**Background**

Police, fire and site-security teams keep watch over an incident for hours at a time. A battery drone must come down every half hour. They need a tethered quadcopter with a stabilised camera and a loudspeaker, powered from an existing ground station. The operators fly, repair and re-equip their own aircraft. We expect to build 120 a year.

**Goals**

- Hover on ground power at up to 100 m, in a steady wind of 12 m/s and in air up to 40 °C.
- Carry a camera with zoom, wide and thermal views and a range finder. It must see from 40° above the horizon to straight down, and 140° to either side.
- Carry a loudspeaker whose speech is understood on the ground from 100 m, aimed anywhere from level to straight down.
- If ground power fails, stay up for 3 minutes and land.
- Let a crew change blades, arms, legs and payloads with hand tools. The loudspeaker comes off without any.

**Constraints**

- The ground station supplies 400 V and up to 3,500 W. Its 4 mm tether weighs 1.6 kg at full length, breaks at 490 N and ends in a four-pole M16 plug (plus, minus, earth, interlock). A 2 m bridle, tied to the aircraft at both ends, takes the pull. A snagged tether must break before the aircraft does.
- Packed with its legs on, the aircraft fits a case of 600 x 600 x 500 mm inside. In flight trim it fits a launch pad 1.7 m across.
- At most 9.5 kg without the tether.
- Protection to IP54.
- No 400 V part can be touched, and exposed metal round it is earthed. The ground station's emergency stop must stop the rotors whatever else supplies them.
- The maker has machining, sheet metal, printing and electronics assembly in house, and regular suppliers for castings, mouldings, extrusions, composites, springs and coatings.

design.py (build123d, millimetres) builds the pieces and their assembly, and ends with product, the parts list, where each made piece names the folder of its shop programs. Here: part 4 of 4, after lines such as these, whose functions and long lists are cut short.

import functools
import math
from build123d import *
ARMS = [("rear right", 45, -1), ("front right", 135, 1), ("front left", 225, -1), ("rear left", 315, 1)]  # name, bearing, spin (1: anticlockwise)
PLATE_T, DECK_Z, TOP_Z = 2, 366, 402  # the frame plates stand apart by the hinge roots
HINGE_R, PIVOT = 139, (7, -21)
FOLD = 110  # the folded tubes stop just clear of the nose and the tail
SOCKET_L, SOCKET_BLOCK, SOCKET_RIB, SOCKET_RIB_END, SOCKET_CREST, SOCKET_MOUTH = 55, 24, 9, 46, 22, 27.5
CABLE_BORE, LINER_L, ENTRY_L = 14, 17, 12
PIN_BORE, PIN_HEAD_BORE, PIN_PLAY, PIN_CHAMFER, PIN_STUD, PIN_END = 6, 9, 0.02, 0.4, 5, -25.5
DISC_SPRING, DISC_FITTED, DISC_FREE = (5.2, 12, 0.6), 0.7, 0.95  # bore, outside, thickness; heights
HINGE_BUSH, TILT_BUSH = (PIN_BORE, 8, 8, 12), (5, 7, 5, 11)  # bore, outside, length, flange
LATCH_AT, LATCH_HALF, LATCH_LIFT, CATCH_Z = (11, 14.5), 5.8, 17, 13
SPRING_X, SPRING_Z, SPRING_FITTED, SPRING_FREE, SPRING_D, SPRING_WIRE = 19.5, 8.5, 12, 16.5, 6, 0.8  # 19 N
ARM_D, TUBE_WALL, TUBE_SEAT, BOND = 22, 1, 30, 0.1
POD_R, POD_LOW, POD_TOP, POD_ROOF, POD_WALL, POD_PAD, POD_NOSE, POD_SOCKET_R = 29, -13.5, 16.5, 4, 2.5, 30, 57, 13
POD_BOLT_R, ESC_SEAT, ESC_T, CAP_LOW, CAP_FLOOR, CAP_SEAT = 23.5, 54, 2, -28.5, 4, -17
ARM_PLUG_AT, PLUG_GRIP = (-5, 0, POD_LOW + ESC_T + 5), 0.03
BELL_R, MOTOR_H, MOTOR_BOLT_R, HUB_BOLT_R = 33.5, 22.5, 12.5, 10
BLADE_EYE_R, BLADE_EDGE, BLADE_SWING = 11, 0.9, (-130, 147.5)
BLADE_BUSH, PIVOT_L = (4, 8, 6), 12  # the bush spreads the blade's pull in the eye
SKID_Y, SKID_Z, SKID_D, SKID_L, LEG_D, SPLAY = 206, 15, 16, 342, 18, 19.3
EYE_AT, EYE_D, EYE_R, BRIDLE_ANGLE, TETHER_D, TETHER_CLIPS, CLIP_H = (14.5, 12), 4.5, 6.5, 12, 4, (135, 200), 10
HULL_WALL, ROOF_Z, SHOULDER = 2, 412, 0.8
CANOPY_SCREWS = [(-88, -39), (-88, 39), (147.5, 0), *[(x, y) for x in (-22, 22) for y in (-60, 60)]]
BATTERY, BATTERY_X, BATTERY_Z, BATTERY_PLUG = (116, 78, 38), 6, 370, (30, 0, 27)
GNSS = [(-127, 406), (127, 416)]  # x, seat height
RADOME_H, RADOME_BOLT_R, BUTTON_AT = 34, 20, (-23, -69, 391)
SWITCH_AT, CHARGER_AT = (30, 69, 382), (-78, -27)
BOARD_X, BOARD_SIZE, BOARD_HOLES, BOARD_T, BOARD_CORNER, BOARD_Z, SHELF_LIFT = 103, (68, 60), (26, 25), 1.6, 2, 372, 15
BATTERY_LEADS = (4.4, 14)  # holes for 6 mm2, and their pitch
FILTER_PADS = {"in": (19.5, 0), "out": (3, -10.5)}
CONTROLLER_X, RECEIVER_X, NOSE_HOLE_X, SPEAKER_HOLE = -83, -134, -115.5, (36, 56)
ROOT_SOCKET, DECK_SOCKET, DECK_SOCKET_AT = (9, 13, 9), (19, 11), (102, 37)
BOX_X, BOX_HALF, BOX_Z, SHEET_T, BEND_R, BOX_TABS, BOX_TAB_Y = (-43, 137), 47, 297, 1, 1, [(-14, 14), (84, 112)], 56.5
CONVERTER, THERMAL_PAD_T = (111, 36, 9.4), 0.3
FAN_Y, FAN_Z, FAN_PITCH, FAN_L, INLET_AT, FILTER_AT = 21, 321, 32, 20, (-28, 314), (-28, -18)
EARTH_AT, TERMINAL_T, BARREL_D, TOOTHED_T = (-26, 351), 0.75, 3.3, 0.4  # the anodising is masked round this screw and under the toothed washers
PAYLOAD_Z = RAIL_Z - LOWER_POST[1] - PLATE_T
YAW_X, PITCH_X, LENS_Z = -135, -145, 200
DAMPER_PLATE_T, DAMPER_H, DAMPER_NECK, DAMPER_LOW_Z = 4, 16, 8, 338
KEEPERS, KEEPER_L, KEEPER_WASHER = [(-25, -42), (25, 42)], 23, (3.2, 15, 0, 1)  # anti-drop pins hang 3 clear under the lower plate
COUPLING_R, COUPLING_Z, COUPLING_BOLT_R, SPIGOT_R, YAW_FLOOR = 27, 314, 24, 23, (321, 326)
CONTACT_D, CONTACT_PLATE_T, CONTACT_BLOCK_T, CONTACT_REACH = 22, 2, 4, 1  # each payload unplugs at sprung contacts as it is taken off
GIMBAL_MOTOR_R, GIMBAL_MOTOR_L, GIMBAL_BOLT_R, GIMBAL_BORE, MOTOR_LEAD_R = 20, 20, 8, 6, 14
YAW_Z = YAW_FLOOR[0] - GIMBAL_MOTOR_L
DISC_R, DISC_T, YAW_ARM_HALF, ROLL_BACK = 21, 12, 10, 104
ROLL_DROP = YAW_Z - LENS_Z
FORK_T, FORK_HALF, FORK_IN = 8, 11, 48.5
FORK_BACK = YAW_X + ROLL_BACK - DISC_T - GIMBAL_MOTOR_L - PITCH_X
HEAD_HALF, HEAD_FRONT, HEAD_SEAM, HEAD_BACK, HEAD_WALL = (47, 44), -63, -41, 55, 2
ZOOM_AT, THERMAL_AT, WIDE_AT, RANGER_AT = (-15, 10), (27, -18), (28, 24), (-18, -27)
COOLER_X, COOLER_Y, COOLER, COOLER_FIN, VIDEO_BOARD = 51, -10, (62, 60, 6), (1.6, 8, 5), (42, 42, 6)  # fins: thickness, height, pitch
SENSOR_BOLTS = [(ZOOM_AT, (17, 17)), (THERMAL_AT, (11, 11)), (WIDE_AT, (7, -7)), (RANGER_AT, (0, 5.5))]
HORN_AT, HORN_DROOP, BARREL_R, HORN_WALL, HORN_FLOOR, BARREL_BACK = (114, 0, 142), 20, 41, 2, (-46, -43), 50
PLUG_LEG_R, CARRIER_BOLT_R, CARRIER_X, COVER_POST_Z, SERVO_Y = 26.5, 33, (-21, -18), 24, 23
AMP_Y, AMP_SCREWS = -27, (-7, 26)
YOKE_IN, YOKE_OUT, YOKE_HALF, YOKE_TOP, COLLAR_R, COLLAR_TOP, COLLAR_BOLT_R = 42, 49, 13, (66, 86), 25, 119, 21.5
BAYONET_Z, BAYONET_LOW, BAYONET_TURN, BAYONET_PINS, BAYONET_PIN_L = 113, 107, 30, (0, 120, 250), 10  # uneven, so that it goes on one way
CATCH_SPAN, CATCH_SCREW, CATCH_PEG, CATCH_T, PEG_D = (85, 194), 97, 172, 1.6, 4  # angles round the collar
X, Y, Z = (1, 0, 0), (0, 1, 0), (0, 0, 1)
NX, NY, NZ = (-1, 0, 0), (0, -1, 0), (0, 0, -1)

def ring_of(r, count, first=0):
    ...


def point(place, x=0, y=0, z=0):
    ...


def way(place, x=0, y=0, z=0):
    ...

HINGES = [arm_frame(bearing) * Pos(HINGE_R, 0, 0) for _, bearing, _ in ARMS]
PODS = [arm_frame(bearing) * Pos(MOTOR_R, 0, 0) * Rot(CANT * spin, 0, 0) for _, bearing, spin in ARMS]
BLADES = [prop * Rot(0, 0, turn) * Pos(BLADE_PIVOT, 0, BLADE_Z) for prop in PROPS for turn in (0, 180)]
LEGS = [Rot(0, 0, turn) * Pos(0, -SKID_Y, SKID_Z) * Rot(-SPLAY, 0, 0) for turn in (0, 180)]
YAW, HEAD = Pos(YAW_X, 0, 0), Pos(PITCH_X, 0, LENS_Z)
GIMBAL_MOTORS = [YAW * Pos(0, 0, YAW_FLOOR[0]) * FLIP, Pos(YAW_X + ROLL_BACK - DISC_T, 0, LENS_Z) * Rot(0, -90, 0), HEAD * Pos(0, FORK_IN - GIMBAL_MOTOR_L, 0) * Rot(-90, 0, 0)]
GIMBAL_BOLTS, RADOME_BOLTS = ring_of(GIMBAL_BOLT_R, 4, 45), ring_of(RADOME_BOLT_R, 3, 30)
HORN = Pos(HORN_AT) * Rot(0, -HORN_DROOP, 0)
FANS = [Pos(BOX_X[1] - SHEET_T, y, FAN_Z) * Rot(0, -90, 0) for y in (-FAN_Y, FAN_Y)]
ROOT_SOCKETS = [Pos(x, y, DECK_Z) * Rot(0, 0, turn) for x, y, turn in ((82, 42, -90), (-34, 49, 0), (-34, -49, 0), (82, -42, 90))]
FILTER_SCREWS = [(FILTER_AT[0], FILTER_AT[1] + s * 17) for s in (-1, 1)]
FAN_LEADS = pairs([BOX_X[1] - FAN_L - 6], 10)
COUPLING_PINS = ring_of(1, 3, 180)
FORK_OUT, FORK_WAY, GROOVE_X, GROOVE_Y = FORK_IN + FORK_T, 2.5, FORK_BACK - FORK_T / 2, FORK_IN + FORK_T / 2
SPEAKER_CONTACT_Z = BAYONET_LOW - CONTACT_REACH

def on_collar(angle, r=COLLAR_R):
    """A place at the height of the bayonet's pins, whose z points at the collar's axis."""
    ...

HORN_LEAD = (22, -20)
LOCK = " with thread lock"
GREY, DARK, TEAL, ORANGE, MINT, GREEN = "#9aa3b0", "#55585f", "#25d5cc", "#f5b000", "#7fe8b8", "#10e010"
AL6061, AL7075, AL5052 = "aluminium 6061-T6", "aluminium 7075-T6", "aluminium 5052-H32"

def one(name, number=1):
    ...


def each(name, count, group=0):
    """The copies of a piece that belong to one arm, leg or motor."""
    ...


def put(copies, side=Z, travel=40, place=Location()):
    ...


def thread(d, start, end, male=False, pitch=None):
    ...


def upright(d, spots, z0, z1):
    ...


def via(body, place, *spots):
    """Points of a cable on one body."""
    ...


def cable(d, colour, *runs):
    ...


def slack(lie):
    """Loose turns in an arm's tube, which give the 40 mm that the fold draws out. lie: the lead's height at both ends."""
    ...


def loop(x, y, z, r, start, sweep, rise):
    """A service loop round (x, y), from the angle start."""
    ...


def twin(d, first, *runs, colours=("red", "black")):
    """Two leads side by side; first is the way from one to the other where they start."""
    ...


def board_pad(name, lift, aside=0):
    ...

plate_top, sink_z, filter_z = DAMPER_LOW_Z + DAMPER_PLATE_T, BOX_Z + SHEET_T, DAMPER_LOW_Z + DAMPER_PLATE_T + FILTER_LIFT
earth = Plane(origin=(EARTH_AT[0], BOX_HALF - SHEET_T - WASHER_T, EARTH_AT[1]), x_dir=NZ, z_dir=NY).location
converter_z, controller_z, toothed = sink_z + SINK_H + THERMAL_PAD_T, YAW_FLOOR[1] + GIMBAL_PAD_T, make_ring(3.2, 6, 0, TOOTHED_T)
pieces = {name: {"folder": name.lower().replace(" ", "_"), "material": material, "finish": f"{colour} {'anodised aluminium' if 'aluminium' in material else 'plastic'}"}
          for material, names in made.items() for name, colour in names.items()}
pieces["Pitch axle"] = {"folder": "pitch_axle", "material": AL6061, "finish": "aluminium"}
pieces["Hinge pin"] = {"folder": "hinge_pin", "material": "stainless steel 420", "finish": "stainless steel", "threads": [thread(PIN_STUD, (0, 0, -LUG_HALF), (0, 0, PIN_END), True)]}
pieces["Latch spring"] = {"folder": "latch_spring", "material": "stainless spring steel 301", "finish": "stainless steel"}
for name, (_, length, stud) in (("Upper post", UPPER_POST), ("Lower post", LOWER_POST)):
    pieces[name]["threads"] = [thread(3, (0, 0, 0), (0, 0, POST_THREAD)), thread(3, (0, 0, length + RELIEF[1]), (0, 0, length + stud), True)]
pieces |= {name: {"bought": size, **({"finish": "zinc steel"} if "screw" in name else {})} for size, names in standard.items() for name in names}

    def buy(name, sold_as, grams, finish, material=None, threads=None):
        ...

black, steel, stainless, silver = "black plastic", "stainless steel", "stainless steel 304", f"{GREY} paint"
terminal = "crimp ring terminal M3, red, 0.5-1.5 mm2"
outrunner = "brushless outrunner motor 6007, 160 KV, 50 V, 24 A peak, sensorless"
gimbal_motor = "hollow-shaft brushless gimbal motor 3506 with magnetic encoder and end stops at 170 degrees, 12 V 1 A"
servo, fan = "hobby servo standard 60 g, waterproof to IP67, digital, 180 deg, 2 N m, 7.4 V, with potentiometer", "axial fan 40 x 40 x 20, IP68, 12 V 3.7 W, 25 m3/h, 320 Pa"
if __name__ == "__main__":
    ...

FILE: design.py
    buy("Motor base", outrunner, 22, silver, AL6061, upright(3, ring_of(MOTOR_BOLT_R, 4), 0, 4.6))
    buy("Motor stator", outrunner, 86, "copper")
    buy("Motor bearing", outrunner, 2.5, steel)
    buy("Motor bell", outrunner, 67, f"{DARK} paint", AL6061, upright(3, ring_of(HUB_BOLT_R, 4, 45), MOTOR_H, MOTOR_H - 5))
    buy("Gimbal motor base", gimbal_motor, 14, silver, AL6061, upright(3, GIMBAL_BOLTS, 0, 5.6))
    buy("Gimbal motor stator", gimbal_motor, 24, "copper")
    buy("Gimbal motor encoder", gimbal_motor, 2, "green plastic")
    buy("Gimbal motor bearing", gimbal_motor, 1, steel)
    buy("Gimbal motor bell", gimbal_motor, 23, silver, AL6061, upright(3, GIMBAL_BOLTS, GIMBAL_MOTOR_L, GIMBAL_MOTOR_L - 4.6))
    buy("Servo case", servo, 56, black)
    buy("Servo output", servo, 5, "aluminium", AL6061, upright(3, ring_of(7, 4, 45), YOKE_IN - SERVO_Y, YOKE_IN - SERVO_Y - 3.5))
    buy("Fan frame", fan, 27, black)
    buy("Fan impeller", fan, 8, black)
    buy("Speed controller", "field-oriented speed controller, 60 V 40 A, potted, freewheeling (no regenerative braking), with 5 V lamp output", 40, black)
    buy("Bus converter", "isolated DC bus converter, 400 V to 50 V, 1750 W, regulated from 330 V up, with current sharing and reverse blocking", 145, black)
    buy("Thermal pad", "graphite thermal pad 111 x 36 x 0.3", 1.5, "dark grey plastic", "graphite")
    buy("Bonding washer", "toothed lock washer DIN 6798 A 3.2, stainless", 0.05, steel, stainless)
    buy("Inlet filter", "DC line filter with 10 A fuse and inrush thermistor, 500 V", 55, "zinc steel", threads=upright(3, [(0, y - FILTER_AT[1]) for _, y in FILTER_SCREWS], 0, 6))
    buy("Battery", "hard-case lithium polymer battery 44.4 V 2.7 Ah with protection board, 80 A fuse and thermistor", 760, "#2a3550 plastic")
    buy("Battery plug", "keyed two-pole battery plug, 60 V 90 A", 8, "yellow plastic", "PA6")
    buy("Battery strap", "battery pull strap, polyester webbing 20 x 0.6, self-adhesive", 3, "black fabric", "webbing")
    buy("Battery charger", "buck-boost lithium charger module for 12 cells, 50 V in, 1 A, set to 49.2 V, off under 49.5 V in", 15, black)
    buy("Main switch", "sealed panel toggle switch with locking lever, 8 mm, 60 V 0.4 A", 6, steel, threads=[thread(8, (0, 0, 0), (0, 0, -9), True, 0.75)])
    buy("Converter plug", "keyed plug, 2 poles of 60 V 60 A and 2 pins of 2 A", 6, "yellow plastic", "PA6")
    buy("Converter socket", "keyed panel socket, 2 poles of 60 V 60 A and 2 pins of 2 A", 6, "yellow plastic", "PA6")
    buy("Root socket", "keyed socket, 2 poles of 60 V 20 A and a signal pin", 2, "yellow plastic", "PA6")
    buy("Contact block", "round spring-pin connector, 6 poles of 60 V 6 A", 3, black, "PBT-GF30")
    buy("Contact plate", "ring target for a round spring-pin connector, 6 poles of 60 V 6 A", 2, black, "PBT-GF30")
    for name in ("Arm plug", "Root plug"):
        buy(name, "keyed right-angle plug, 2 poles of 60 V 20 A and a signal pin", 2, "yellow plastic", "PA6")
    buy("Flight controller", "flight controller with two inertial units, barometer and compass, 5 V 3 W", 45, black)
    buy("Positioning receiver", "dual-antenna RTK receiver, 5 V 1 W", 18, black)
    buy("Positioning antenna", "helical GNSS antenna, SMA", 18, "white plastic")
    buy("Data link", "video and control radio with Ethernet switch and a switched output, 50 V 8 W", 35, "aluminium")
    buy("Rod antenna", "rod antenna 2.4 GHz with bulkhead stud", 14, f"{GREY} plastic", threads=[thread(6, (0, 0, 0), (0, 0, -8), True, 0.75)])
    buy("Navigation lamp", "LED navigation lamp, 5 V 0.5 W, panel stud", 3, "clear", "PC", [thread(6, (0, 0, 0), (0, 0, -8), True, 0.75)])
    buy("Bulkhead nut", "panel nut M6 x 0.75", 1, steel, stainless, [thread(6, (0, 0, 0), (0, 0, 2.5), pitch=0.75)])
    buy("Arming button", "panel push button 8 mm, 24 V 1 A", 4, steel, threads=[thread(8, (0, 0, 0), (0, 0, -9), True, 0.75)])
    buy("Button nut", "ring nut M8 x 0.75", 1, steel, stainless, [thread(8, (0, 0, -HULL_WALL), (0, 0, -HULL_WALL - 2), pitch=0.75)])
    buy("Tether socket", "keyed circular panel connector M16, 4 poles, 500 V 10 A", 18, black, threads=[thread(16, (0, 0, 0), (0, 0, -14), True, 1)])
    buy("Earth terminal", terminal, 0.42, "tin", "copper, tinned")
    buy("Terminal sleeve", terminal, 0.08, "red plastic", "pvc")
    buy("Lead sleeve", "silicone sleeve 2.4 x 3.6 x 6", 0.1, "black rubber", "silicone")
    buy("Yaw sleeve", "silicone sleeve 6.4 x 8.2 x 6", 0.15, "black rubber", "silicone")
    buy("Fork sleeve", "silicone sleeve 3.2 x 4.2 x 5", 0.05, "black rubber", "silicone")
    buy("Socket nut", "panel nut M16 x 1", 3, steel, stainless, [thread(16, (0, 0, 0), (0, 0, 3), pitch=1)])
    buy("Gimbal controller", "three-axis gimbal controller with motor drivers, 12 V 10 W", 12, "green plastic")
    buy("Video board", "video encoder module with inertial unit, 12 V 5 W", 30, black)
    for name, sold_as, grams, (at, bolt) in zip(("Zoom camera", "Thermal camera", "Wide camera", "Range finder"),
                                                ("zoom block camera 10x, 12 V 3 W", "thermal camera core 640 x 512, 5 V 1 W", "wide-angle camera module, 5 V 1 W", "laser range finder module, 5 V 1 W"),
                                                (140, 35, 12, 20), SENSOR_BOLTS):
        buy(name, sold_as, grams, black, threads=[thread(2, (HEAD_SEAM + PLATE_T, y, z), (HEAD_SEAM + PLATE_T + 5, y, z)) for s in (-1, 1) for y, z in [(at[0] + s * bolt[0], at[1] + s * bolt[1])]])
    buy("Zoom window", "coated glass window 38 x 2", 6, "#69707c plastic", "glass")
    buy("Thermal window", "germanium window 27 x 2", 6, f"{GREEN} plastic", "glass")
    buy("Wide window", "coated glass window 21 x 2", 2, "clear", "glass")
    buy("Range finder window", "infrared glass window 30 x 14 x 2", 2, f"{GREY} plastic", "glass")
    buy("Horn driver", "neodymium compression driver speaker, 40 W 8 ohm", 140, black)
    buy("Amplifier", "network audio amplifier, 50 V 40 W, with 7.4 V output", 35, "green plastic")
    buy("Damper", "silicone gimbal damper ball 16 mm", 2, "black rubber", "silicone")
    buy("Deck grommet", "rubber grommet for an 11 mm hole", 0.5, "black rubber", "rubber EPDM")
    buy("Pod grommet", "rubber grommet for a 14 mm hole", 0.6, "black rubber", "rubber EPDM")
    for name, length in (("Root liner", LINER_L), ("Socket liner", SOCKET_L - TUBE_SEAT), ("Entry liner", ENTRY_L)):
        buy(name, f"nylon cable bush 12 x 14 x {length}", round(0.047 * length, 1), black, "PA6")
    buy("Side liner", "nylon cable bush 14.4 x 16 x 3", 0.1, black, "PA6")
    buy("Hinge bush", "flanged plain bush {} x {} x {}, flange {}, bronze".format(*HINGE_BUSH), 2, "bronze", "phosphor bronze")
    buy("Tilt bush", "flanged plain bush {} x {} x {}, flange {}, plastic".format(*TILT_BUSH), 0.2, "dark grey plastic", "filled pa6 with solid lubricant")
    buy("Blade bush", "plain bush {} x {} x {}, sintered bronze".format(*BLADE_BUSH), 1.5, "bronze", "sintered bronze")
    buy("Hinge disc spring", "disc spring DIN 2093 {1} x {0} x {2}, stainless, free height {3}, 500 N at {4}".format(*DISC_SPRING, DISC_FREE, DISC_FITTED), 0.4, steel, "stainless spring steel 301")
    buy("Hinge nut" + LOCK, "thin nut ISO 4035 M5, stainless A2", 0.8, steel, stainless, [thread(PIN_STUD, (0, 0, 0), (0, 0, 2.7))])
    for name in ("Lower friction washer", "Upper friction washer"):
        buy(name, "PTFE washer 4.3 x 9 x 0.5", 0.1, f"{GREEN} plastic", "PTFE")
    buy("Pivot screw" + LOCK, f"shoulder screw 4 x {PIVOT_L}, M3, 12.9, zinc flake ISO 10683", 2.3, "zinc flake steel", "alloy steel 12.9", [thread(3, (0, 0, -1.5), (0, 0, -7), True)])
    buy("Leg pin", "knurled thumb screw M4 x 8 with long collar and nylon locking patch", 6, f"{MINT} paint", AL7075, [thread(4, (0, 0, 0), (0, 0, -8), True)])
    buy("Leg clamp screw", "knurled thumb screw M4 x 16 with long collar and nylon locking patch", 6, silver, AL7075, [thread(4, (0, 0, 0), (0, 0, -16), True)])
    for name, length in (("Board standoff", BOARD_Z - DECK_Z), ("Shelf standoff", SHELF_LIFT)):
        buy(name, f"hexagon standoff M3 x {length}, male and female", 1, "aluminium", AL6061, [thread(3, (0, 0, 0), (0, 0, -6), True), thread(3, (0, 0, length), (0, 0, length - 5))])
    buy("Anti-drop pin" + LOCK, f"hexagon standoff M3 x {KEEPER_L}, male and female, stainless", 4, steel, stainless,
        [thread(3, (0, 0, 0), (0, 0, -DAMPER_PLATE_T), True), thread(3, (0, 0, KEEPER_L), (0, 0, KEEPER_L - 5))])
    buy("Anti-drop washer", "large washer 3.2 x 15 x 1, stainless", 1.3, steel, stainless)
    buy("Nose spacer", "spacer 3.2 x 6 x 2", 0.1, "aluminium", AL6061)
    buy("Filter spacer", "spacer 3.2 x 6 x 3", 0.2, "aluminium", AL6061)

    # ------------------------------------------------------------ arms and rotors
    frame, here = "airframe", Location()
    bodies, joins, joints, stops, springs, drives, arm_order, rotor_order, cables = {frame: []}, [], [], [], [], [], [], [], []
    for k, (name, bearing, spin) in enumerate(ARMS):
        n, hinge, top, hand = k + 1, HINGES[k], PODS[k], "CCW" if spin > 0 else "CW"
        arm, rotor, catch, side = f"{name} arm", f"{name} rotor", f"{name} latch", 1 if "right" in name else -1
        boom, blades, eyes = one(f"Arm tube {hand}", k // 2 + 1), each(f"Propeller blade {hand}", 2, k // 2), each("Blade bush", 2, k)
        fitting = one("Rod antenna", k // 2 + 1) if "rear" in name else one("Navigation lamp", k)
        motor = [one("Motor base", n), one("Motor stator", n), *each("Motor bearing", 2, k)]
        stack = {part: each(part, 2, k) for part in ("Lower friction washer", "Upper friction washer", "Wave washer", "Pivot screw" + LOCK)}
        bodies[arm] = [*[one(part, n) for part in ("Arm socket", "Socket liner", "Pod grommet", "Hinge pin", "Hinge cross pin", "Hinge nut" + LOCK, "Latch pin", "Latch spring", "Socket pin", "Motor pod", "Pod pin", "Speed controller", "Arm plug", "Pod cap", "Bulkhead nut")],
                       boom, fitting, *motor, *each("Hinge disc spring", 2, k), *each("Pod cap screw" + LOCK, 4, k), *each("Motor screw" + LOCK, 4, k)]
        bodies[catch] = [one("Latch", n)]
        bodies[rotor] = [one("Motor bell", n), one("Hub plate", n), one("Hub strap", n), *each("Hub screw" + LOCK, 4, k), *sum(stack.values(), [])]
        joins += [*[[copy, one("Hinge root", n), "press"] for copy in each("Hinge bush", 2, k)], *[[eye, copy, "press"] for eye, copy in zip(eyes, blades)],
                  [one("Root liner", n), one("Hinge root", n), "glue"], [one("Socket liner", n), one("Arm socket", n), "glue"], [one("Pod grommet", n), one("Motor pod", n), "snap"],
                  [one("Latch pin", n), one("Arm socket", n), "press"], [one("Hinge cross pin", n), one("Hinge pin", n), "glue"], [boom, one("Arm socket", n), "glue"], [boom, one("Motor pod", n), "glue"],
                  [one("Socket pin", n), one("Arm socket", n), "glue"], [one("Pod pin", n), one("Motor pod", n), "glue"], [one("Arm plug", n), one("Speed controller", n), "press"]]
        joints += [{"name": f"{name} fold", "type": "hinge", "on": frame, "moves": arm, "at": point(hinge, *PIVOT), "axis": list(NZ), "range": [0, FOLD],
                    "after": {catch: LATCH_LIFT, f"{name} blade 2": -105}, "holds_by": [one("Latch", n), one("Hinge root", n)]},
                   {"name": catch, "type": "hinge", "on": arm, "moves": catch, "at": point(hinge, LATCH_AT[0], 0, LATCH_AT[1]), "axis": way(hinge, *Y), "range": [0, LATCH_LIFT]},
                   {"name": rotor, "type": "hinge", "on": arm, "moves": rotor, "at": point(top, z=POD_TOP), "axis": way(top, z=spin)}]
        stops += [{"joint": f"{name} fold", "at": at, "between": [one("Arm socket", n), one("Hinge root", n)]} for at in (0, FOLD)]
        stops += [{"joint": catch, "at": 0, "between": [one("Latch", n), one("Hinge root", n)]}, {"joint": catch, "at": LATCH_LIFT, "between": [one("Latch", n), one("Arm socket", n)]}]
        springs.append({"copy": one("Latch spring", n), "from": [arm, point(hinge, SPRING_X, 0, SPRING_Z)], "to": [catch, point(hinge, SPRING_X, 0, SPRING_Z + SPRING_FITTED)]})
        drives.append({"joint": rotor, "by": [one("Motor stator", n), one("Motor bell", n)], "rated": 0.7, "peak": 1.4, "speed": 4200 * 6})
        for j, copy in enumerate(blades):
            bodies[f"{name} blade {j + 1}"] = [copy, eyes[j]]
            rotor_order.append({"group": f"{name} blade {j + 1}", "steps": [put(copy), put(eyes[j], Z, 15, top)]})
            joints.append({"name": f"{name} blade {j + 1}", "type": "hinge", "on": rotor, "moves": f"{name} blade {j + 1}", "at": point(BLADES[2 * k + j]), "axis": way(top, *Z),
                           "range": sorted(spin * angle for angle in BLADE_SWING), "holds_by": [stack["Upper friction washer"][j], copy]})
        arm_order += [
            {"group": f"{name} cap", "steps": [put(one("Pod cap", n)), put(fitting, NZ, 20, top), put(one("Bulkhead nut", n), Z, 20, top)]},
            {"group": f"{name} controller", "steps": [put(one("Speed controller", n)), put(one("Arm plug", n), Z, 10, top)]},
            {"group": f"{name} pin", "steps": [put(one("Hinge pin", n)), put(one("Hinge cross pin", n), X, 15, hinge)]},
            {"group": arm, "steps": [
                put(one("Arm socket", n)), put(one("Socket liner", n), NX, 25, hinge), put(boom, X, 40, hinge), put(one("Socket pin", n), Y, 15, hinge),
                put(one("Motor pod", n), X, 40, hinge), put(one("Pod pin", n), NZ, 15, top), {"put": [one("Pod grommet", n)], "path": [way(top, x=15), way(top, z=-30)]},
                put([*motor, one("Motor bell", n)], Z, 30, top), put(each("Motor screw" + LOCK, 4, k), NZ, 40, top), put(f"@{name} controller", NZ, 25, top),
                put(f"@{name} cap", NZ, 20, top), put(each("Pod cap screw" + LOCK, 4, k), NZ, 30, top), put(one("Hub plate", n), Z, 15, top), put(each("Hub screw" + LOCK, 4, k), Z, 15, top)]},
            put(f"@{arm}", X, 60, hinge), put(f"@{name} pin", Z, 50), *[put(copy, NZ, 12) for copy in (*each("Hinge disc spring", 2, k), one("Hinge nut" + LOCK, n))],
            put(one("Latch spring", n), Z, 25), put(one("Latch", n), Z, 25), put(one("Latch pin", n), Y, 35, hinge),
            {"put": [one("Root plug", n)], "path": [[0, 0, 40]] if "rear" in name else [[0, 0, 8], [0, 40 * side, 0]]}]
        rotor_order += [put(copies, Z, 25, top) for copies in (stack["Lower friction washer"], f"@{name} blade 1", f"@{name} blade 2", stack["Upper friction washer"], stack["Wave washer"],
                                                               one("Hub strap", n), stack["Pivot screw" + LOCK])]

        if "rear" in name:
            lift, tail, inboard = -BOARD_T - 2.5, [(92, 26.3, 369.3), (84.5, 30, 369.4)], [(82.5, 52, 381), (82, 62, 384.5)]
        else:
            lift, tail, inboard = 2.5, [(80, 31, 381), (72, 40, 381), (60, 44.5, 377), (40, 44.5, 372), (14, 44.5, 370.5), (-12, 44.5, 370), (-22, 47, 370)], [(-47, 51, 380), (-54, 55, 384), (-60, 60, 385), (-72, 72, 385)]
        cables.append(cable(5, "black", via(frame, here, board_pad(name, lift), *[(x, side * y, z) for x, y, z in tail]), via(frame, ROOT_SOCKETS[k], (ROOT_SOCKET[0] / 2, 0, 4))))
        cables.append(cable(5, "black", via(frame, ROOT_SOCKETS[k], (-2.7, 0, ROOT_SOCKET[2] + 2.8)), via(frame, here, *[(x, side * y, z) for x, y, z in inboard]), via(frame, hinge, (-22, 0, -1.5), (-10, 0, -1.5)),
                            via(arm, hinge, (30, 0, -1.5), *slack(-1.5)), via(arm, top, (-30, -1.5, -1.5), (-18, -1.2, -1), (ARM_PLUG_AT[0] - 2.7, -1, -0.7))))
        cables.append(cable(3.5, "black", via(arm, top, (10, -8, POD_LOW + 10), (7.5, -8, 2), (-1, -8, 5.5), (-11, -6, 6), (-18.5, -1.8, 8), (-21, 0, 12.5), (-21, 0, POD_TOP), (-22, 0, POD_TOP + 5.8))))
        to_fitting = [(-20.5, 1, -8), (-18, 0, -14), (-11, 0, -18), (0, 0, CAP_LOW + 8)]
        if "rear" in name:
            cables.append(cable(2, "grey", via(frame, here, *[(x, side * y, z) for x, y, z in ((83, 9, 394), (74, 11, 394), (69, 22, 394), (71, 38, 393), (79.5, 55, 390), (80.5, 62, 389.5))]),
                                via(frame, hinge, (-22, 0, 3.5), (-10, 0, 3.5)), via(arm, hinge, (30, 0, 3.5), *slack(3.5)), via(arm, top, (-32, 3.2, 1.8), (-24, 3.6, -2), *to_fitting)))
        else:
            cables += twin(1, way(top, *Y), via(arm, top, (-13, 6, -4.5), (-18.5, 4, -5), *to_fitting))

    # ------------------------------------------------------------ gimbal, loudspeaker and fans
    def stator_of(k):
        return [*[one(f"Gimbal motor {part}", k + 1) for part in ("base", "stator", "encoder")], *each("Gimbal motor bearing", 2, k)]

    def motor_of(k):
        return [*stator_of(k), one("Gimbal motor bell", k + 1)]

    sensors = [one(name) for name in ("Zoom camera", "Thermal camera", "Wide camera", "Range finder")]
    windows = [one(name) for name in ("Zoom window", "Thermal window", "Wide window", "Range finder window")]
    bearing_rings = ["Pitch bearing inner ring-1", "Pitch bearing outer ring-1"]
    bodies["yaw arm"] = ["Gimbal motor bell-1", "Yaw arm-1", "Arm cover-1", *each("Yaw arm screw" + LOCK, 8), *stator_of(1)]
    bodies["roll fork"] = ["Gimbal motor bell-2", "Gimbal motor bell-3", "Roll fork-1", "Pitch axle-1", bearing_rings[0], *each("Cable elbow", 2), *each("Fork sleeve", 2), *each("Fork screw" + LOCK, 8), *each("Pitch cap", 2),
                           *each("Pitch cap screw" + LOCK, 4), *each("Cap cover", 2)]
    bodies["camera head"] = ["Head shell-1", "Head gasket-1", "Bezel-1", "Head cooler-1", "Video board-1", "Sensor carrier-1", bearing_rings[1], *stator_of(2), *sensors, *windows, *each("Pitch motor screw" + LOCK, 4),
                             *each("Head insert", 4), *each("Cooler screw", 4), *each("Sensor screw" + LOCK, 8), *each("Bezel screw" + LOCK, 4)]
    bodies["horn"] = [*[one(name) for name in ("Horn", "Horn plug", "Horn driver", "Driver pad", "Horn carrier", "Horn cover", "Amplifier", "Servo case", "Tilt bush")],
                      *each("Servo screw", 4), *each("Plug screw", 3), *each("Carrier screw", 4), *each("Amplifier screw", 2), *each("Cover screw", 2)]
    for k, (name, on, moves, at, axis, travel) in enumerate((("camera yaw", frame, "yaw arm", point(YAW, z=YAW_Z), Z, [-160, 160]), ("camera roll", "yaw arm", "roll fork", point(GIMBAL_MOTORS[1]), X, [-45, 45]),
                                                             ("camera pitch", "roll fork", "camera head", point(HEAD), NY, [-45, 95]))):
        joints.append({"name": name, "type": "hinge", "on": on, "moves": moves, "at": at, "axis": list(axis), "range": travel})
        drives.append({"joint": name, "by": [one("Gimbal motor stator", k + 1), one("Gimbal motor bell", k + 1)], "rated": 0.1, "peak": 0.18, "speed": 180})
    joints.append({"name": "horn tilt", "type": "hinge", "on": frame, "moves": "horn", "at": list(HORN_AT), "axis": list(NY), "range": [-HORN_DROOP, 90 - HORN_DROOP]})
    drives.append({"joint": "horn tilt", "by": ["Servo case-1", "Servo output-1"], "rated": 0.65, "peak": 2, "speed": 60})
    for k, name in enumerate(("left fan", "right fan")):
        bodies[name] = [one("Fan impeller", k + 1)]
        joints.append({"name": name, "type": "hinge", "on": frame, "moves": name, "at": point(FANS[k]), "axis": list(X)})

    joins += [[copy, host, how] for host, how, copies in (
        ("Canopy-1", "press", each("Canopy insert", len(CANOPY_SCREWS)) + each("Hatch insert", 4)), ("Head shell-1", "press", each("Head insert", 4)), ("Speaker mount-1", "press", each("Mount insert", 4)),
        ("Canopy-1", "glue", each("Positioning antenna", 2)), ("Hatch-1", "glue", [*each("Hatch pad", 2), "Hatch gasket-1"]), ("Battery tray-1", "glue", each("Battery pad", 2)), ("Radio shelf-1", "glue", ["Data link-1"]),
        ("Lower plate-1", "glue", ["Controller pad-1", "Positioning receiver-1", "Battery charger-1", *each("Root socket", 4), *each("Converter socket", 2)]),
        ("Controller pad-1", "glue", ["Flight controller-1"]), ("Belly box-1", "glue", ["Box bumper-1", "Box liner-1"]), ("Box liner-1", "glue", ["Box gasket-1", "Heat sink-1"]), ("Battery-1", "glue", ["Battery strap-1"]),
        ("Lower plate-1", "snap", each("Deck grommet", 2)), ("Skid-1", "press", each("Foot", 2)), ("Skid-2", "press", each("Foot", 2, 1)),
        ("Upper damper plate-1", "snap", each("Damper", 8)), ("Lower damper plate-1", "snap", each("Damper", 8)), ("Lower damper plate-1", "glue", ["Contact block-1"]),
        ("Yaw housing-1", "glue", ["Gimbal pad-1"]), ("Gimbal controller-1", "glue", ["Gimbal pad-1", "Contact plate-1"]), ("Speaker mount-1", "glue", ["Contact block-2"]), ("Yoke-1", "glue", ["Contact plate-2"]),
        ("Yaw arm-1", "glue", ["Arm cover-1"]), ("Roll fork-1", "glue", each("Cable elbow", 2)), ("Roll fork-1", "press", each("Fork sleeve", 2)),
        ("Yaw housing-1", "press", ["Lead sleeve-1", "Yaw sleeve-1"]), ("Pitch axle-1", "press", bearing_rings[:1]), ("Head shell-1", "glue", [bearing_rings[1], "Head cooler-1", "Head gasket-1"]),
        ("Head cooler-1", "glue", ["Video board-1"]), ("Leg-2", "glue", each("Tether clip", 2)),
        ("Pitch cap-1", "glue", ["Cap cover-1"]), ("Pitch cap-2", "glue", ["Cap cover-2"]), ("Bezel-1", "glue", windows), ("Speaker coupling-1", "press", each("Bayonet pin", 3)),
        ("Yoke-1", "press", ["Yoke insert-1"]), ("Horn carrier-1", "press", ["Tilt bush-1"]), ("Horn carrier-1", "glue", ["Driver pad-1"]), ("Battery-1", "press", ["Battery plug-1"])) for copy in copies]
    joins += [[one(f"{name} plug", k + 1), one(f"{name} socket", k + 1), "press"] for name, count in (("Root", 4), ("Converter", 2)) for k in range(count)]

    # ------------------------------------------------------------ order of assembly
    entries = [("Side liner-1", NY), ("Entry liner-1", NX), ("Entry liner-2", NX), ("Side liner-2", Y)]
    joins += [[copy, one("Hinge root", k + 1), "glue"] for k, (copy, _) in enumerate(entries)]
    order = [put("Lower plate-1"), put(each("Deck grommet", 2), Z, 15)]
    for k in range(4):
        upper, lower = each("Hinge bush", 2, k)
        order += [{"group": f"root {k + 1}", "steps": [put(one("Hinge root", k + 1)), put(upper, Z, 20), put(lower, NZ, 20), put(one("Root liner", k + 1), X, 35, HINGES[k]), put(*entries[k], 15, HINGES[k])]},
                  put(f"@root {k + 1}")]
    order += [
        put(each("Leg bracket", 2), Z, 80), put(each("Lower frame screw" + LOCK, 20), NZ, 20),
        put("Battery tray-1"), put(each("Tray screw", 4)), put(each("Tray nut", 4), NZ, 15), put(each("Battery pad", 2)), put("Controller pad-1"), put("Flight controller-1"), put("Positioning receiver-1"),
        put("Battery charger-1"), put(each("Board standoff", 4)), put(each("Standoff nut" + LOCK, 4), NZ, 15), put(each("Root socket", 4)), put(each("Converter socket", 2)), put("Power board-1"),
        put(each("Shelf standoff", 4)), put("Radio shelf-1"), put(each("Shelf screw" + LOCK, 4)), put("Data link-1"),
        {"group": "belly", "steps": [
            put("Belly box-1"), put("Box bumper-1", NZ, 15), *[put([one("Fan frame", n), one("Fan impeller", n)], Z, 70) for n in (1, 2)], put(each("Fan screw", 4), X, 35), put(each("Fan nut", 4), NX, 15),
            put("Heat sink-1", Z, 70), put(each("Bonding washer", 4), NZ, 15), put(each("Floor screw" + LOCK, 4), NZ, 15), put("Box liner-1", Z, 70), put("Tether socket-1", Y, 25), put("Socket nut-1", NY, 15),
            put("Earth screw-1", Y, 15), put("Earth washer-1", NY, 15), put(["Earth terminal-1", "Terminal sleeve-1"], NY, 15), put("Earth nut-1", NY, 15), put("Inlet filter-1", Z, 70),
            put(each("Bonding washer", 2, 2), NZ, 15), put(each("Floor screw" + LOCK, 2, 2), NZ, 15), put(each("Thermal pad", 2)), put(each("Bus converter", 2)), put(each("Converter screw" + LOCK, 4)),
            put("Box gasket-1", Z, 10)]},
        put(each("Converter plug", 2), NZ, 15), put("@belly", NZ, 80), put(each("Bonding washer", 6, 1), NZ, 80), put(each("Box screw" + LOCK, 6), NZ, 80), put(each("Upper post", 4), NZ, 50),
        put(each("Bonding washer", 2, 6), Z, 50), put(each("Deck nut" + LOCK, 6), Z, 50), put("Upper plate-1"), put(each("Upper frame screw" + LOCK, 20), Z, 20), *arm_order,
        {"group": "nose plate", "steps": [put("Upper damper plate-1"), put(each("Nose spacer", 4), Z, 10), put(each("Anti-drop pin" + LOCK, 2), NZ, 15), put(each("Damper", 8), NZ, 30)]},
        put("@nose plate", NZ), put(each("Nose screw" + LOCK, 4)),

        {"group": "canopy", "steps": [
            put("Canopy-1"), put(each("Canopy insert", len(CANOPY_SCREWS)), NZ, 10), put(each("Hatch insert", 4), Z, 10), put(each("Positioning antenna", 2), Z, 20), put(each("Radome", 2)),
            put(each("Radome screw", 6), NZ, 55), put("Arming button-1", NY, 20), put("Button nut-1", Y, 15), put("Main switch-1", Y, 25), put("Button nut-2", NY, 20)]},
        put("@canopy", Z, 70), put(each("Canopy screw" + LOCK, len(CANOPY_SCREWS)), NZ, 80),
        {"group": "sensors", "steps": [put("Sensor carrier-1"), *[put(copy, X, 30) for copy in sensors], put(each("Sensor screw" + LOCK, 8), NX, 25)]},
        {"group": "bezel", "steps": [put("Bezel-1"), put(windows, NX, 15)]},
        {"group": "cooler", "steps": [put("Head cooler-1"), put("Video board-1", NX, 15)]},
        {"group": "head", "steps": [
            put("Head shell-1"), put(each("Head insert", 4), NX, 15), put("@cooler", X, 20), put(each("Cooler screw", 4), X, 25), put(motor_of(2), Y, 30), put(each("Pitch motor screw" + LOCK, 4), NY, 20),
            put(bearing_rings, NY, 15)]},
        {"group": "gimbal", "steps": [
            put("Yaw housing-1"), put(["Lead sleeve-1", "Yaw sleeve-1"], Z, 15), put(motor_of(0), NZ, 30), put(each("Yaw motor screw" + LOCK, 4), Z, 20),
            put("Gimbal pad-1", Z, 15), put("Gimbal controller-1", Z, 15), put("Contact plate-1", Z, 15), put("Yaw arm-1", NZ, 20), put(each("Yaw arm screw" + LOCK, 4), NZ, 25),
            put(motor_of(1), NX, 20), put(each("Yaw arm screw" + LOCK, 4, 1), X, 25), put("Arm cover-1", Y, 15), put("Roll fork-1", NX, 20), put(each("Fork screw" + LOCK, 4), NX, 20),
            put("Cable elbow-1", NX, 15), put("Cable elbow-2", Y, 15), put(each("Fork sleeve", 2), NZ, 15), put("@head", NX, 90), put(each("Fork screw" + LOCK, 4, 1), Y, 20),
            put("Pitch axle-1", NY, 25),  # pressed in while the head is empty: an anvil reaches through its open front and backs the inner ring
            put("Head gasket-1", NX, 15), put("@sensors", NX, 90), put("@bezel", NX, 30), put(each("Bezel screw" + LOCK, 4), NX, 35),
            *[put(copies, side, 20) for k, side in enumerate((NY, Y)) for copies in (one("Pitch cap", k + 1), each("Pitch cap screw" + LOCK, 2, k), one("Cap cover", k + 1))]]},
        {"group": "gimbal mount", "steps": [
            put("Lower damper plate-1"), put("Contact block-1", NZ, 15), put("Gimbal coupling-1", NZ, 20), put(each("Coupling screw" + LOCK, 4), Z, 20), put(each("Filter spacer", 4), Z, 10),
            put("Filter board-1", Z, 15), put(each("Filter screw" + LOCK, 4), Z, 20)]},
        put("@gimbal mount", NZ, 30), put(each("Anti-drop washer", 2), NZ, 15), put(each("Anti-drop screw" + LOCK, 2), NZ, 15),
        put("@gimbal", NZ, 30), *[put(one("Housing screw" + LOCK, k + 1), (x, y, 0), 15) for k, (x, y) in enumerate(COUPLING_PINS)],
        *[step for n, side in ((1, -1), (2, 1)) for step in (
            {"group": f"rail {n}", "steps": [put(one("Rail", n)), put(one("Lower post", n), NZ, 15), put(one("Rail nut" + LOCK, n), Z, 15)]}, {"put": [f"@rail {n}"], "path": [[0, 0, -2], [0, 100 * side, 0]]})],
        put(each("Rail screw" + LOCK, 2), NZ, 15), put(each("Lower post", 2, 1), NZ, 20),
        {"group": "horn carrier", "steps": [
            put("Horn carrier-1"), put("Driver pad-1", NX, 15, HORN), put("Tilt bush-1", NY, 15), put("Amplifier-1", Z, 50, HORN), put(each("Amplifier screw", 2), Y, 65), put(["Servo case-1", "Servo output-1"], Y, 45),
            put(each("Servo screw", 4), Y, 25)]},
        {"group": "horn", "steps": [
            put("Horn-1"), put("Horn plug-1", NX, 80, HORN), put(each("Plug screw", 3), X, 60, HORN), put("Horn driver-1", X, 55, HORN), put("@horn carrier", X, 40, HORN),
            put(each("Carrier screw", 4), X, 80, HORN), put("Horn cover-1", X, 60, HORN), put(each("Cover screw", 2), X, 20, HORN)]},
        {"group": "loudspeaker", "steps": [
            put("Speaker coupling-1"), *[put(one("Bayonet pin", k + 1), NZ, 15, HORN * on_collar(angle)) for k, angle in enumerate(BAYONET_PINS)],
            put("Yoke-1", NZ, 30, HORN), put("Contact plate-2", Z, 25, HORN), put("Yoke insert-1", NZ, 10, HORN), put(each("Yoke screw" + LOCK, 3), NZ, 35, HORN), put("@horn", NZ, 70, HORN), put("Tilt pin-1", NY, 25),
            put("Tilt pin screw" + LOCK + "-1", NZ, 15, HORN), put(each("Servo disc screw" + LOCK, 4), Y, 20)]},
        {"group": "speaker port", "steps": [
            put("Speaker mount-1"), put(each("Mount insert", 4), Z, 10), put("Contact block-2", NZ, 15, HORN), put("Payload plate-1", Z, 15), put(each("Mount screw" + LOCK, 4), Z, 15)]},
        put("@speaker port", NZ, 30), put(each("Post screw" + LOCK, 4), NZ, 15),
        put("@loudspeaker", NZ, 20, HORN) | {"turn": {"at": point(HORN, z=BAYONET_Z), "axis": way(HORN, *Z), "angle": -BAYONET_TURN}},
        put("Coupling grip-1", NZ, 20, HORN * on_collar(CATCH_PEG)), put("Catch screw" + LOCK + "-1", NZ, 15, HORN * on_collar(CATCH_SCREW))]
    for k, stand in enumerate(LEGS):
        n, (near, far) = k + 1, each("Foot", 2, k)
        joins += [[one(part, n), one("T joint", n), "glue"] for part in ("Leg", "Skid")] + [[one(f"{part} plug", n), one(part, n), "glue"] for part in ("Leg", "Skid")]
        order += [{"group": f"strut {n}", "steps": [put(one("Leg", n)), put(one("Leg plug", n), NZ, 30, stand), *[put(clip, NZ, 220, stand) for clip in each("Tether clip", 2 * k)[::-1]]]},
                  {"group": f"leg {n}", "steps": [
                      put(one("T joint", n)), put(one("Skid", n), X, 200), put(one("Skid plug", n), X, 190), put(f"@strut {n}", Z, 35, stand), put(each("T joint screw" + LOCK, 2, k), NY, 35, stand),
                      put(each("T joint nut", 2, k), Y, 10, stand), put(near, NX, 60, stand), put(far, X, 60, stand)]},
                  put(f"@leg {n}", NZ, 55, stand), {"put": [one("Leg pin", n)], "path": [way(stand, x=9), way(stand, y=-30)]}, put(one("Leg clamp screw", n), X, 25, stand)]
    order += [*rotor_order, {"group": "battery", "steps": [put("Battery-1"), put("Battery strap-1", NX, 80)]}, put("@battery", Z, 55), {"put": ["Battery plug-1"], "path": [[5, 0, 0], [0, 0, 30]]},
              {"group": "hatch", "steps": [put("Hatch-1"), put([*each("Hatch pad", 2), "Hatch gasket-1"], NZ, 15)]}, put("@hatch", Z, 25), put(each("Hatch screw" + LOCK, 4), Z, 15)]

    # ------------------------------------------------------------ electrics
    # 400 V, 9 A: tether socket, fused inlet filter, two bus converters. If this rail fails or is switched off, the aircraft lands on its battery.
    #   The tether's earth core ends on its own screw in the belly box, and toothed washers bond filter, heat sink, deck and leg brackets to the box.
    #   Its fourth core is the interlock, so that the plug is dead until it is home.
    # 50 V source, 70 A: converters, or the fused 44.4 V battery (6 mm2, 90 A plug) through an ideal diode. The charger keeps the battery at 49.2 V, under the converters' 50 V.
    #   The flight controller reads both voltages, and so knows the reserve and whether the tether is live.
    # 50 V drives, 60 A: through the power board's drive switch, which also precharges them, to the four speed controllers (15 A each at peak). These freewheel, and feed nothing back.
    # 50 V auxiliary, 4 A: through a second switch and a fuse each to the gimbal's filter board, the amplifier, the radio, the charger and the two regulators.
    # The main switch on the hull opens both switches. The guarded stop button on the ground station cuts the 400 V and, by the radio's own output, opens the drive switch,
    #   whatever the flight controller does. A lost link doesn't.
    # 5 V, 1.5 A: a regulator of its own, for the flight controller and its receiver alone (0.8 A). 12 V, 1.5 A: a regulator for the two fans (0.6 A).
    # 12 V, 5 A: the filter board's converter to the gimbal controller and the video board, which feeds the four sensors (3.9 A at peak). 7.4 V, 2 A: amplifier to the tilt servo.
    # Each rotor motor has its speed controller in the pod, commanded by the flight controller through the arm's cable; the controllers also feed the lamps.
    # The gimbal controller drives the three gimbal motors and reads their encoders. The arming button goes to the flight controller.
    # The blue leads are the network from the radio to the gimbal and the amplifier.
    # The leads to the canopy and to the converters have loops, so that they are plugged in with the canopy or the box 80 mm off.
    terminal_z = converter_z + CONVERTER[2] + 2
    cables.append(cable(4, "orange", via(frame, here, (INLET_AT[0], BOX_HALF - 14, INLET_AT[1]), (INLET_AT[0], FILTER_AT[1] + 21, INLET_AT[1]))))
    for side, name in ((-1, "left"), (1, "right")):
        beside = lambda *spots: via(frame, here, *[(x, side * y, z) for x, y, z in spots])
        (plug_x, plug_y), plug_z, (lead_x, lead_y) = DECK_SOCKET_AT, DECK_Z - 10, FAN_LEADS[1]
        for colour, y in (("red", 32), ("black", 10)):
            start = FILTER_AT[1] + side * y / 2
            cables.append(cable(2, colour, via(frame, here, (FILTER_AT[0], start, sink_z + 36), (-26, start, 346), (-17, (start + side * y) / 2, 354)), beside((-2, y, 356), (7, y, terminal_z))))
        cables.append(cable(3, "red", beside((85, 32, terminal_z), (77, 30, 353), (50, 21, 353), (38, 24, 353.5), (35, 32, 354.5), (44, 39, 356), (70, 39, plug_z), (plug_x - 8, plug_y + 2, plug_z))))
        cables.append(cable(3, "black", beside((85, 10, terminal_z), (77, 9, 353), (52, 5, 354), (41, 9, 355), (40, 18, 356.3), (50, 26, 356.8), (76, 34, 357), (plug_x - 8, plug_y - 2, plug_z))))
        for colour, aside in (("red", -3.6), ("black", 3.6)):
            cables.append(cable(3, colour, beside((plug_x + aside, plug_y, DECK_Z + 8), (plug_x + aside + 2, plug_y - 2, 380), (plug_x + aside + 8, 29, 381)), via(frame, here, board_pad(f"{name} converter", 1.5, aside))))
        cables += twin(1.2, Y, via(frame, here, board_pad("fans", 4)), beside((124, 18, 386), (112, 32, 385), (plug_x + 1, plug_y + 2, 383), (plug_x, plug_y + 3, DECK_Z + 8)))
        cables += twin(1.2, Y, beside((plug_x + 8, plug_y, plug_z), *loop(120, 25, 356, 11, 90, -480, -5), (123, 12, 350), (115, lead_y, 349.5), *[(lead_x, lead_y, z) for z in (346, 343, 340.5)],
                                      (BOX_X[1] - SHEET_T - FAN_L, lead_y, 338.5)))
    cables.append(cable(2.4, "green-yellow", via(frame, earth, (9, 0, BARREL_D / 2), (15, 0, BARREL_D / 2)), via(frame, here, *[(EARTH_AT[0], y, z) for y, z in ((40.5, 330), (33, 328), (26.5, 325.5), (25, 321), (28, 317.8), (BOX_HALF - 14, 317))])))
    for colour, side in (("red", -1), ("black", 1)):
        run = [(BATTERY_X + BATTERY_PLUG[0] + 14, 3.6, 397), (61, 4, 397), (66.5, 4.5, 393.5), (68, 5, 386), (70, 5.5, 380)]
        cables.append(cable(4.5, colour, via(frame, here, *[(x, side * y, z) for x, y, z in run]), via(frame, Pos(0, side * BATTERY_LEADS[1] / 2, 0), board_pad("battery", 2))))
    cables += twin(1.2, Y, via(frame, here, board_pad("radio", 4), (137, 0, 384), (139, 0, 390), (134, 0, 394), (BOARD_X + 23, 0, 394)))
    alongside = [(72, 18, 386), (68, 27, 392), (65, 40, 395), (52, 43.7, 395), (0, 43.7, 395), (-44, 43.7, 395)]  # between the battery and a leg bracket
    cables += twin(1.6, X, via(frame, here, board_pad("controller", 4), (92, -16.5, 384), (82, -16, 385), *[(x, -y, z) for x, y, z in alongside], (-60, -37, 392), (-68, -27, 382), (-69, -16, 377)))
    cables += twin(1, Z, via(frame, here, (BUTTON_AT[0], BUTTON_AT[1] + 9, BUTTON_AT[2]), (-26, -54, 393), (-38, -48, 398), (-56, -43, 399), *loop(-74, -20, 399, 14, 270, -400, -6), (-86, -25, 383), (-83, -16, 377)))
    cables += twin(1, Z, via(frame, here, (SWITCH_AT[0], SWITCH_AT[1] - 10, SWITCH_AT[2]), (33, 51.5, 384), *loop(42, 56, 387, 7, 270, 720, 8), (56, 45, 391), (67, 40, 388), (69, 28, 385), board_pad("switch", 5)))
    for k, colour in enumerate(("red", "black", "orange")):  # the charger's supply, return and output
        run = [(70.5, -22, 385), (66, -39, 385.5), (52, -43.7, 386), (0, -43.7, 386), (-44, -43.7, 386), (-54, -42, 380), (-57.5, -35, 372), (-59, -29, 370), (CHARGER_AT[0] + 15, CHARGER_AT[1], DECK_Z + 3.7)]
        cables.append(cable(1.2, colour, via(frame, here, board_pad("charger", 6, 2 * k)), via(frame, Pos(0, 0, 1.3 * k), *run)))
    cables += twin(1, Y, via(frame, here, (RECEIVER_X + 8, -12, 371), (-116, -12, 372), (CONTROLLER_X - 25, -12, 375)))
    cables.append(cable(2, "grey", via(frame, here, (GNSS[0][0], 0, GNSS[0][1] - 6), (-125, 0, 394), (-120, 5, 391), *loop(-131, 0, 390, 14, 70, 480, -8), (RECEIVER_X, -10, DECK_Z + 10))))
    cables.append(cable(2, "grey", via(frame, here, (GNSS[1][0], 0, GNSS[1][1] - 6), (124, 3, 404), (112, 14, 399.8), (90, 28, 399.5), (72, 39, 399.5), (55, 43.7, 399.5), (0, 43.7, 399.5),
                                       (-46, 43.7, 399.5), (-62, 36, 400), *loop(-73, 16, 401, 14, 90, 360, -4), (-100, 20, 393), (-124, 12, 386), (RECEIVER_X, 10, DECK_Z + 10))))
    cables += twin(1.6, X, via(frame, here, board_pad("gimbal", 4), *alongside, (-64, 34, 394), (-88, 14, 391), (-108, 2, 389), (NOSE_HOLE_X, 0, 379), (NOSE_HOLE_X, 0, 364),
                               (YAW_X + FILTER_PADS["in"][0], 0, filter_z + BOARD_T + 4)))
    cables += twin(1.6, X, via(frame, YAW, (*FILTER_PADS["out"], filter_z), (2.5, -8, plate_top)))
    cables.append(cable(1.6, "blue", via(frame, here, (94, 19, 394), (90, 26, 393.3), (81, 35, 391), (72, 42, 389.8), (60, 43.7, 390.3), (0, 43.7, 390.3), (-44, 43.7, 390.3), (-64, 34, 390), (-88, 17, 388),
                                         (-108, 5.5, 387), (NOSE_HOLE_X + 0.5, 2.8, 379), (NOSE_HOLE_X + 0.8, 2.6, 361), (-112, 5, 355), (-106, 7, 352.8), (-102.5, 8, 348.5), (-106, 8, 344),
                                         (-113, 7.5, 343.3), (-122, 6, 343.3), (-127, 5, 343.2), (-130, 4, plate_top))))
    cables += twin(1, X, via(frame, YAW, (0, MOTOR_LEAD_R, controller_z), (0, MOTOR_LEAD_R, YAW_FLOOR[0])))
    arm_way = [(0, 0), (1.5, -3.8), (6, -5.5), (18, -6), (27, -6.3), (32, -7.8), (64, -35.8), (95.5, -63.3), (ROLL_BACK - 6, -69), (ROLL_BACK - 7, -77)]
    yaw_place = YAW * Pos(0, 0, YAW_Z)

    def down_the_arm(y):
        return via(frame, YAW, (3.8, y, controller_z + 3), (0.8, y, controller_z), (0, y, YAW_FLOOR[0])) + via("yaw arm", yaw_place, *[(x, y, z) for x, z in arm_way])

    cables += twin(1, Y, down_the_arm(1.1), via("yaw arm", yaw_place, (96, 1.1, -84), (ROLL_BACK - DISC_T, 1.1, -88)))
    low, board_x = FORK_WAY / 2 - FORK_HALF, COOLER_X - VIDEO_BOARD[2]
    cables += twin(1, Y, down_the_arm(-1.1), via("yaw arm", yaw_place, (97.5, -0.5, -93), (96, 0, -99), (91, 0, -ROLL_DROP)),
                   via("roll fork", HEAD, (FORK_BACK + 2, 0, 0), (GROOVE_X + 1.2, 0, -1.6), (GROOVE_X, 0, -5.5), (GROOVE_X, 1.6, low + 0.5), (GROOVE_X, 7, low), (GROOVE_X, 25, low), (GROOVE_X, 43, low),
                       (GROOVE_X - 2.4, GROOVE_Y - 2.4, low), (GROOVE_X - 9, GROOVE_Y, low), (40, GROOVE_Y, low), (7, GROOVE_Y, low), (1.6, GROOVE_Y, low + 0.5), (0, GROOVE_Y, -5.5),
                       (0, GROOVE_Y - 1.2, -1.6), (0, FORK_IN - 2, 0)),
                   via("camera head", HEAD, (0, 26, 0), (3, 18, 0), (12, 15, 0), (36, 13.5, -3), (board_x, 9, -4)))
    for spots in ([(MOTOR_LEAD_R, FORK_IN - GIMBAL_MOTOR_L, 0), (MOTOR_LEAD_R + 1, 23, 0), (21, 19.5, 0), (37, 15, 4), (board_x, 9, 5)], [(38, *ZOOM_AT), (board_x, *ZOOM_AT)],
                  [(-25, 18, -22), (30, 15, -21), (board_x, 8, -18)], [(-29, 21, 24), (36, 15, 19), (board_x, 9, 17)], [(-9, -18, -25), (34, -18, -24), (board_x, -18, -19)]):
        cables += twin(1, Z, via("camera head", HEAD, *spots))
    supply, network = twin(2, X, via(frame, here, (122, 24, 385.5), (110, 36, 388), (92, 43, 390), (70, 43.7, 385.5), (52, 49, 381), (41, 54, 376), (*SPEAKER_HOLE, 368), (*SPEAKER_HOLE, 361), (38, 52, 345),
                                     (42, 51, 325), (48, 51, 300), (54, 42, 288), (64, 14, 285), (69, 2, 279), (70, 0, PAYLOAD_Z - 4)),
                           via(frame, HORN, (0, 0, COLLAR_TOP), (0, 0, BAYONET_LOW + CONTACT_BLOCK_T)), colours=("black", "blue"))
    supply["through"][:0] = via(frame, here, board_pad("speaker", 6))
    network["through"][:0] = via(frame, here, (BOARD_X + 23, 10, 394), (134, 11, 393.5), (137.5, 13.5, 389.5), (134.5, 16.5, 385.5))
    cables += [supply, network]
    cables += twin(2, Y, via(frame, HORN, (0, 0, SPEAKER_CONTACT_Z - CONTACT_PLATE_T), (0, 0, 84), (2, 0, 76), (9, 0, YOKE_TOP[0] + 7), (27, 0, YOKE_TOP[0] + 7), (37, 10, 68), (35, 38, 46)),
                   via("horn", HORN, (26, 55, 0), (HORN_LEAD[0], 50, -17), (HORN_LEAD[0], 36, HORN_LEAD[1]), (HORN_LEAD[0], 16, -18.5), (21, 0, -15), (18, AMP_Y + 12, -10)), colours=("black", "blue"))
    cables += twin(1.2, Z, via("horn", HORN, (2, AMP_Y + 12, 5), (-2, -11.5, 4), (-11, -8.5, 2), (-16, -4, 0.5), (-15.8, 0, 0), (-13, 1, 0)))
    cables += twin(1.2, Y, via("horn", HORN, (2, -19, 14), (-3, -14, 24), (-12, -11, 28.5), (-20, -10, 28), (-26, -8.5, 25), (-29, -6, 18)))

    def flight(step, seconds, **aim):
        turns = {f"{name} rotor": 720 * step for name, _, _ in ARMS} | {"left fan": 720 * step, "right fan": 720 * step}
        return {"move": turns | {name.replace("_", " "): angle for name, angle in aim.items()}, "seconds": seconds, "steady": True}

    product = {
        "name": "Tethered quadcopter with gimbal camera and loudspeaker",
        "yearly": 120,
        "balances": True,
        "pieces": pieces,
        "bodies": bodies,
        "joins": joins,
        "joints": joints,
        "stops": stops,
        "springs": springs,
        "drives": drives,
        "tools": [{"on": one("T joint", k + 1), "at": point(stand, 0, *EYE_AT), "payload_kg": 1.6 / 2} for k, stand in enumerate(LEGS)],  # 100 m of hanging tether, 1.6 kg, on the bridle's two ends
        "cables": cables,
        "fills": [{"in": "Speaker mount-1", "of": "potting", "litres": 0.003}],
        "order": order,
        "show": [flight(1, 1.5, camera_yaw=-90, camera_pitch=30, horn_tilt=30), flight(2, 2, camera_yaw=90, camera_pitch=80, camera_roll=25, horn_tilt=65),
                 flight(3, 1.5, camera_yaw=20, camera_pitch=-20, camera_roll=-25, horn_tilt=-15), flight(4, 1, camera_yaw=0, camera_pitch=0, camera_roll=0, horn_tilt=0)],
        "spec": {"grams": 8300, "volts": 400, "watts": 3500,  # mass estimated: the sum of the pieces, without leads and tether
                 "loads": [{"on": "Motor pod-1", "newtons": 103, "way": list(Z), "at": point(PODS[0])},  # twice the full thrust: 32 N m at the hinge
                           *[{"on": one("T joint", k + 1), "newtons": round(490 / 2 / math.cos(math.radians(BRIDLE_ANGLE))), "way": way(stand * Rot(SPLAY + BRIDLE_ANGLE, 0, 0), *NZ),
                              "at": point(stand, 0, *EYE_AT)} for k, stand in enumerate(LEGS)]]},  # the tether's breaking load, 490 N, through the bridle
    }
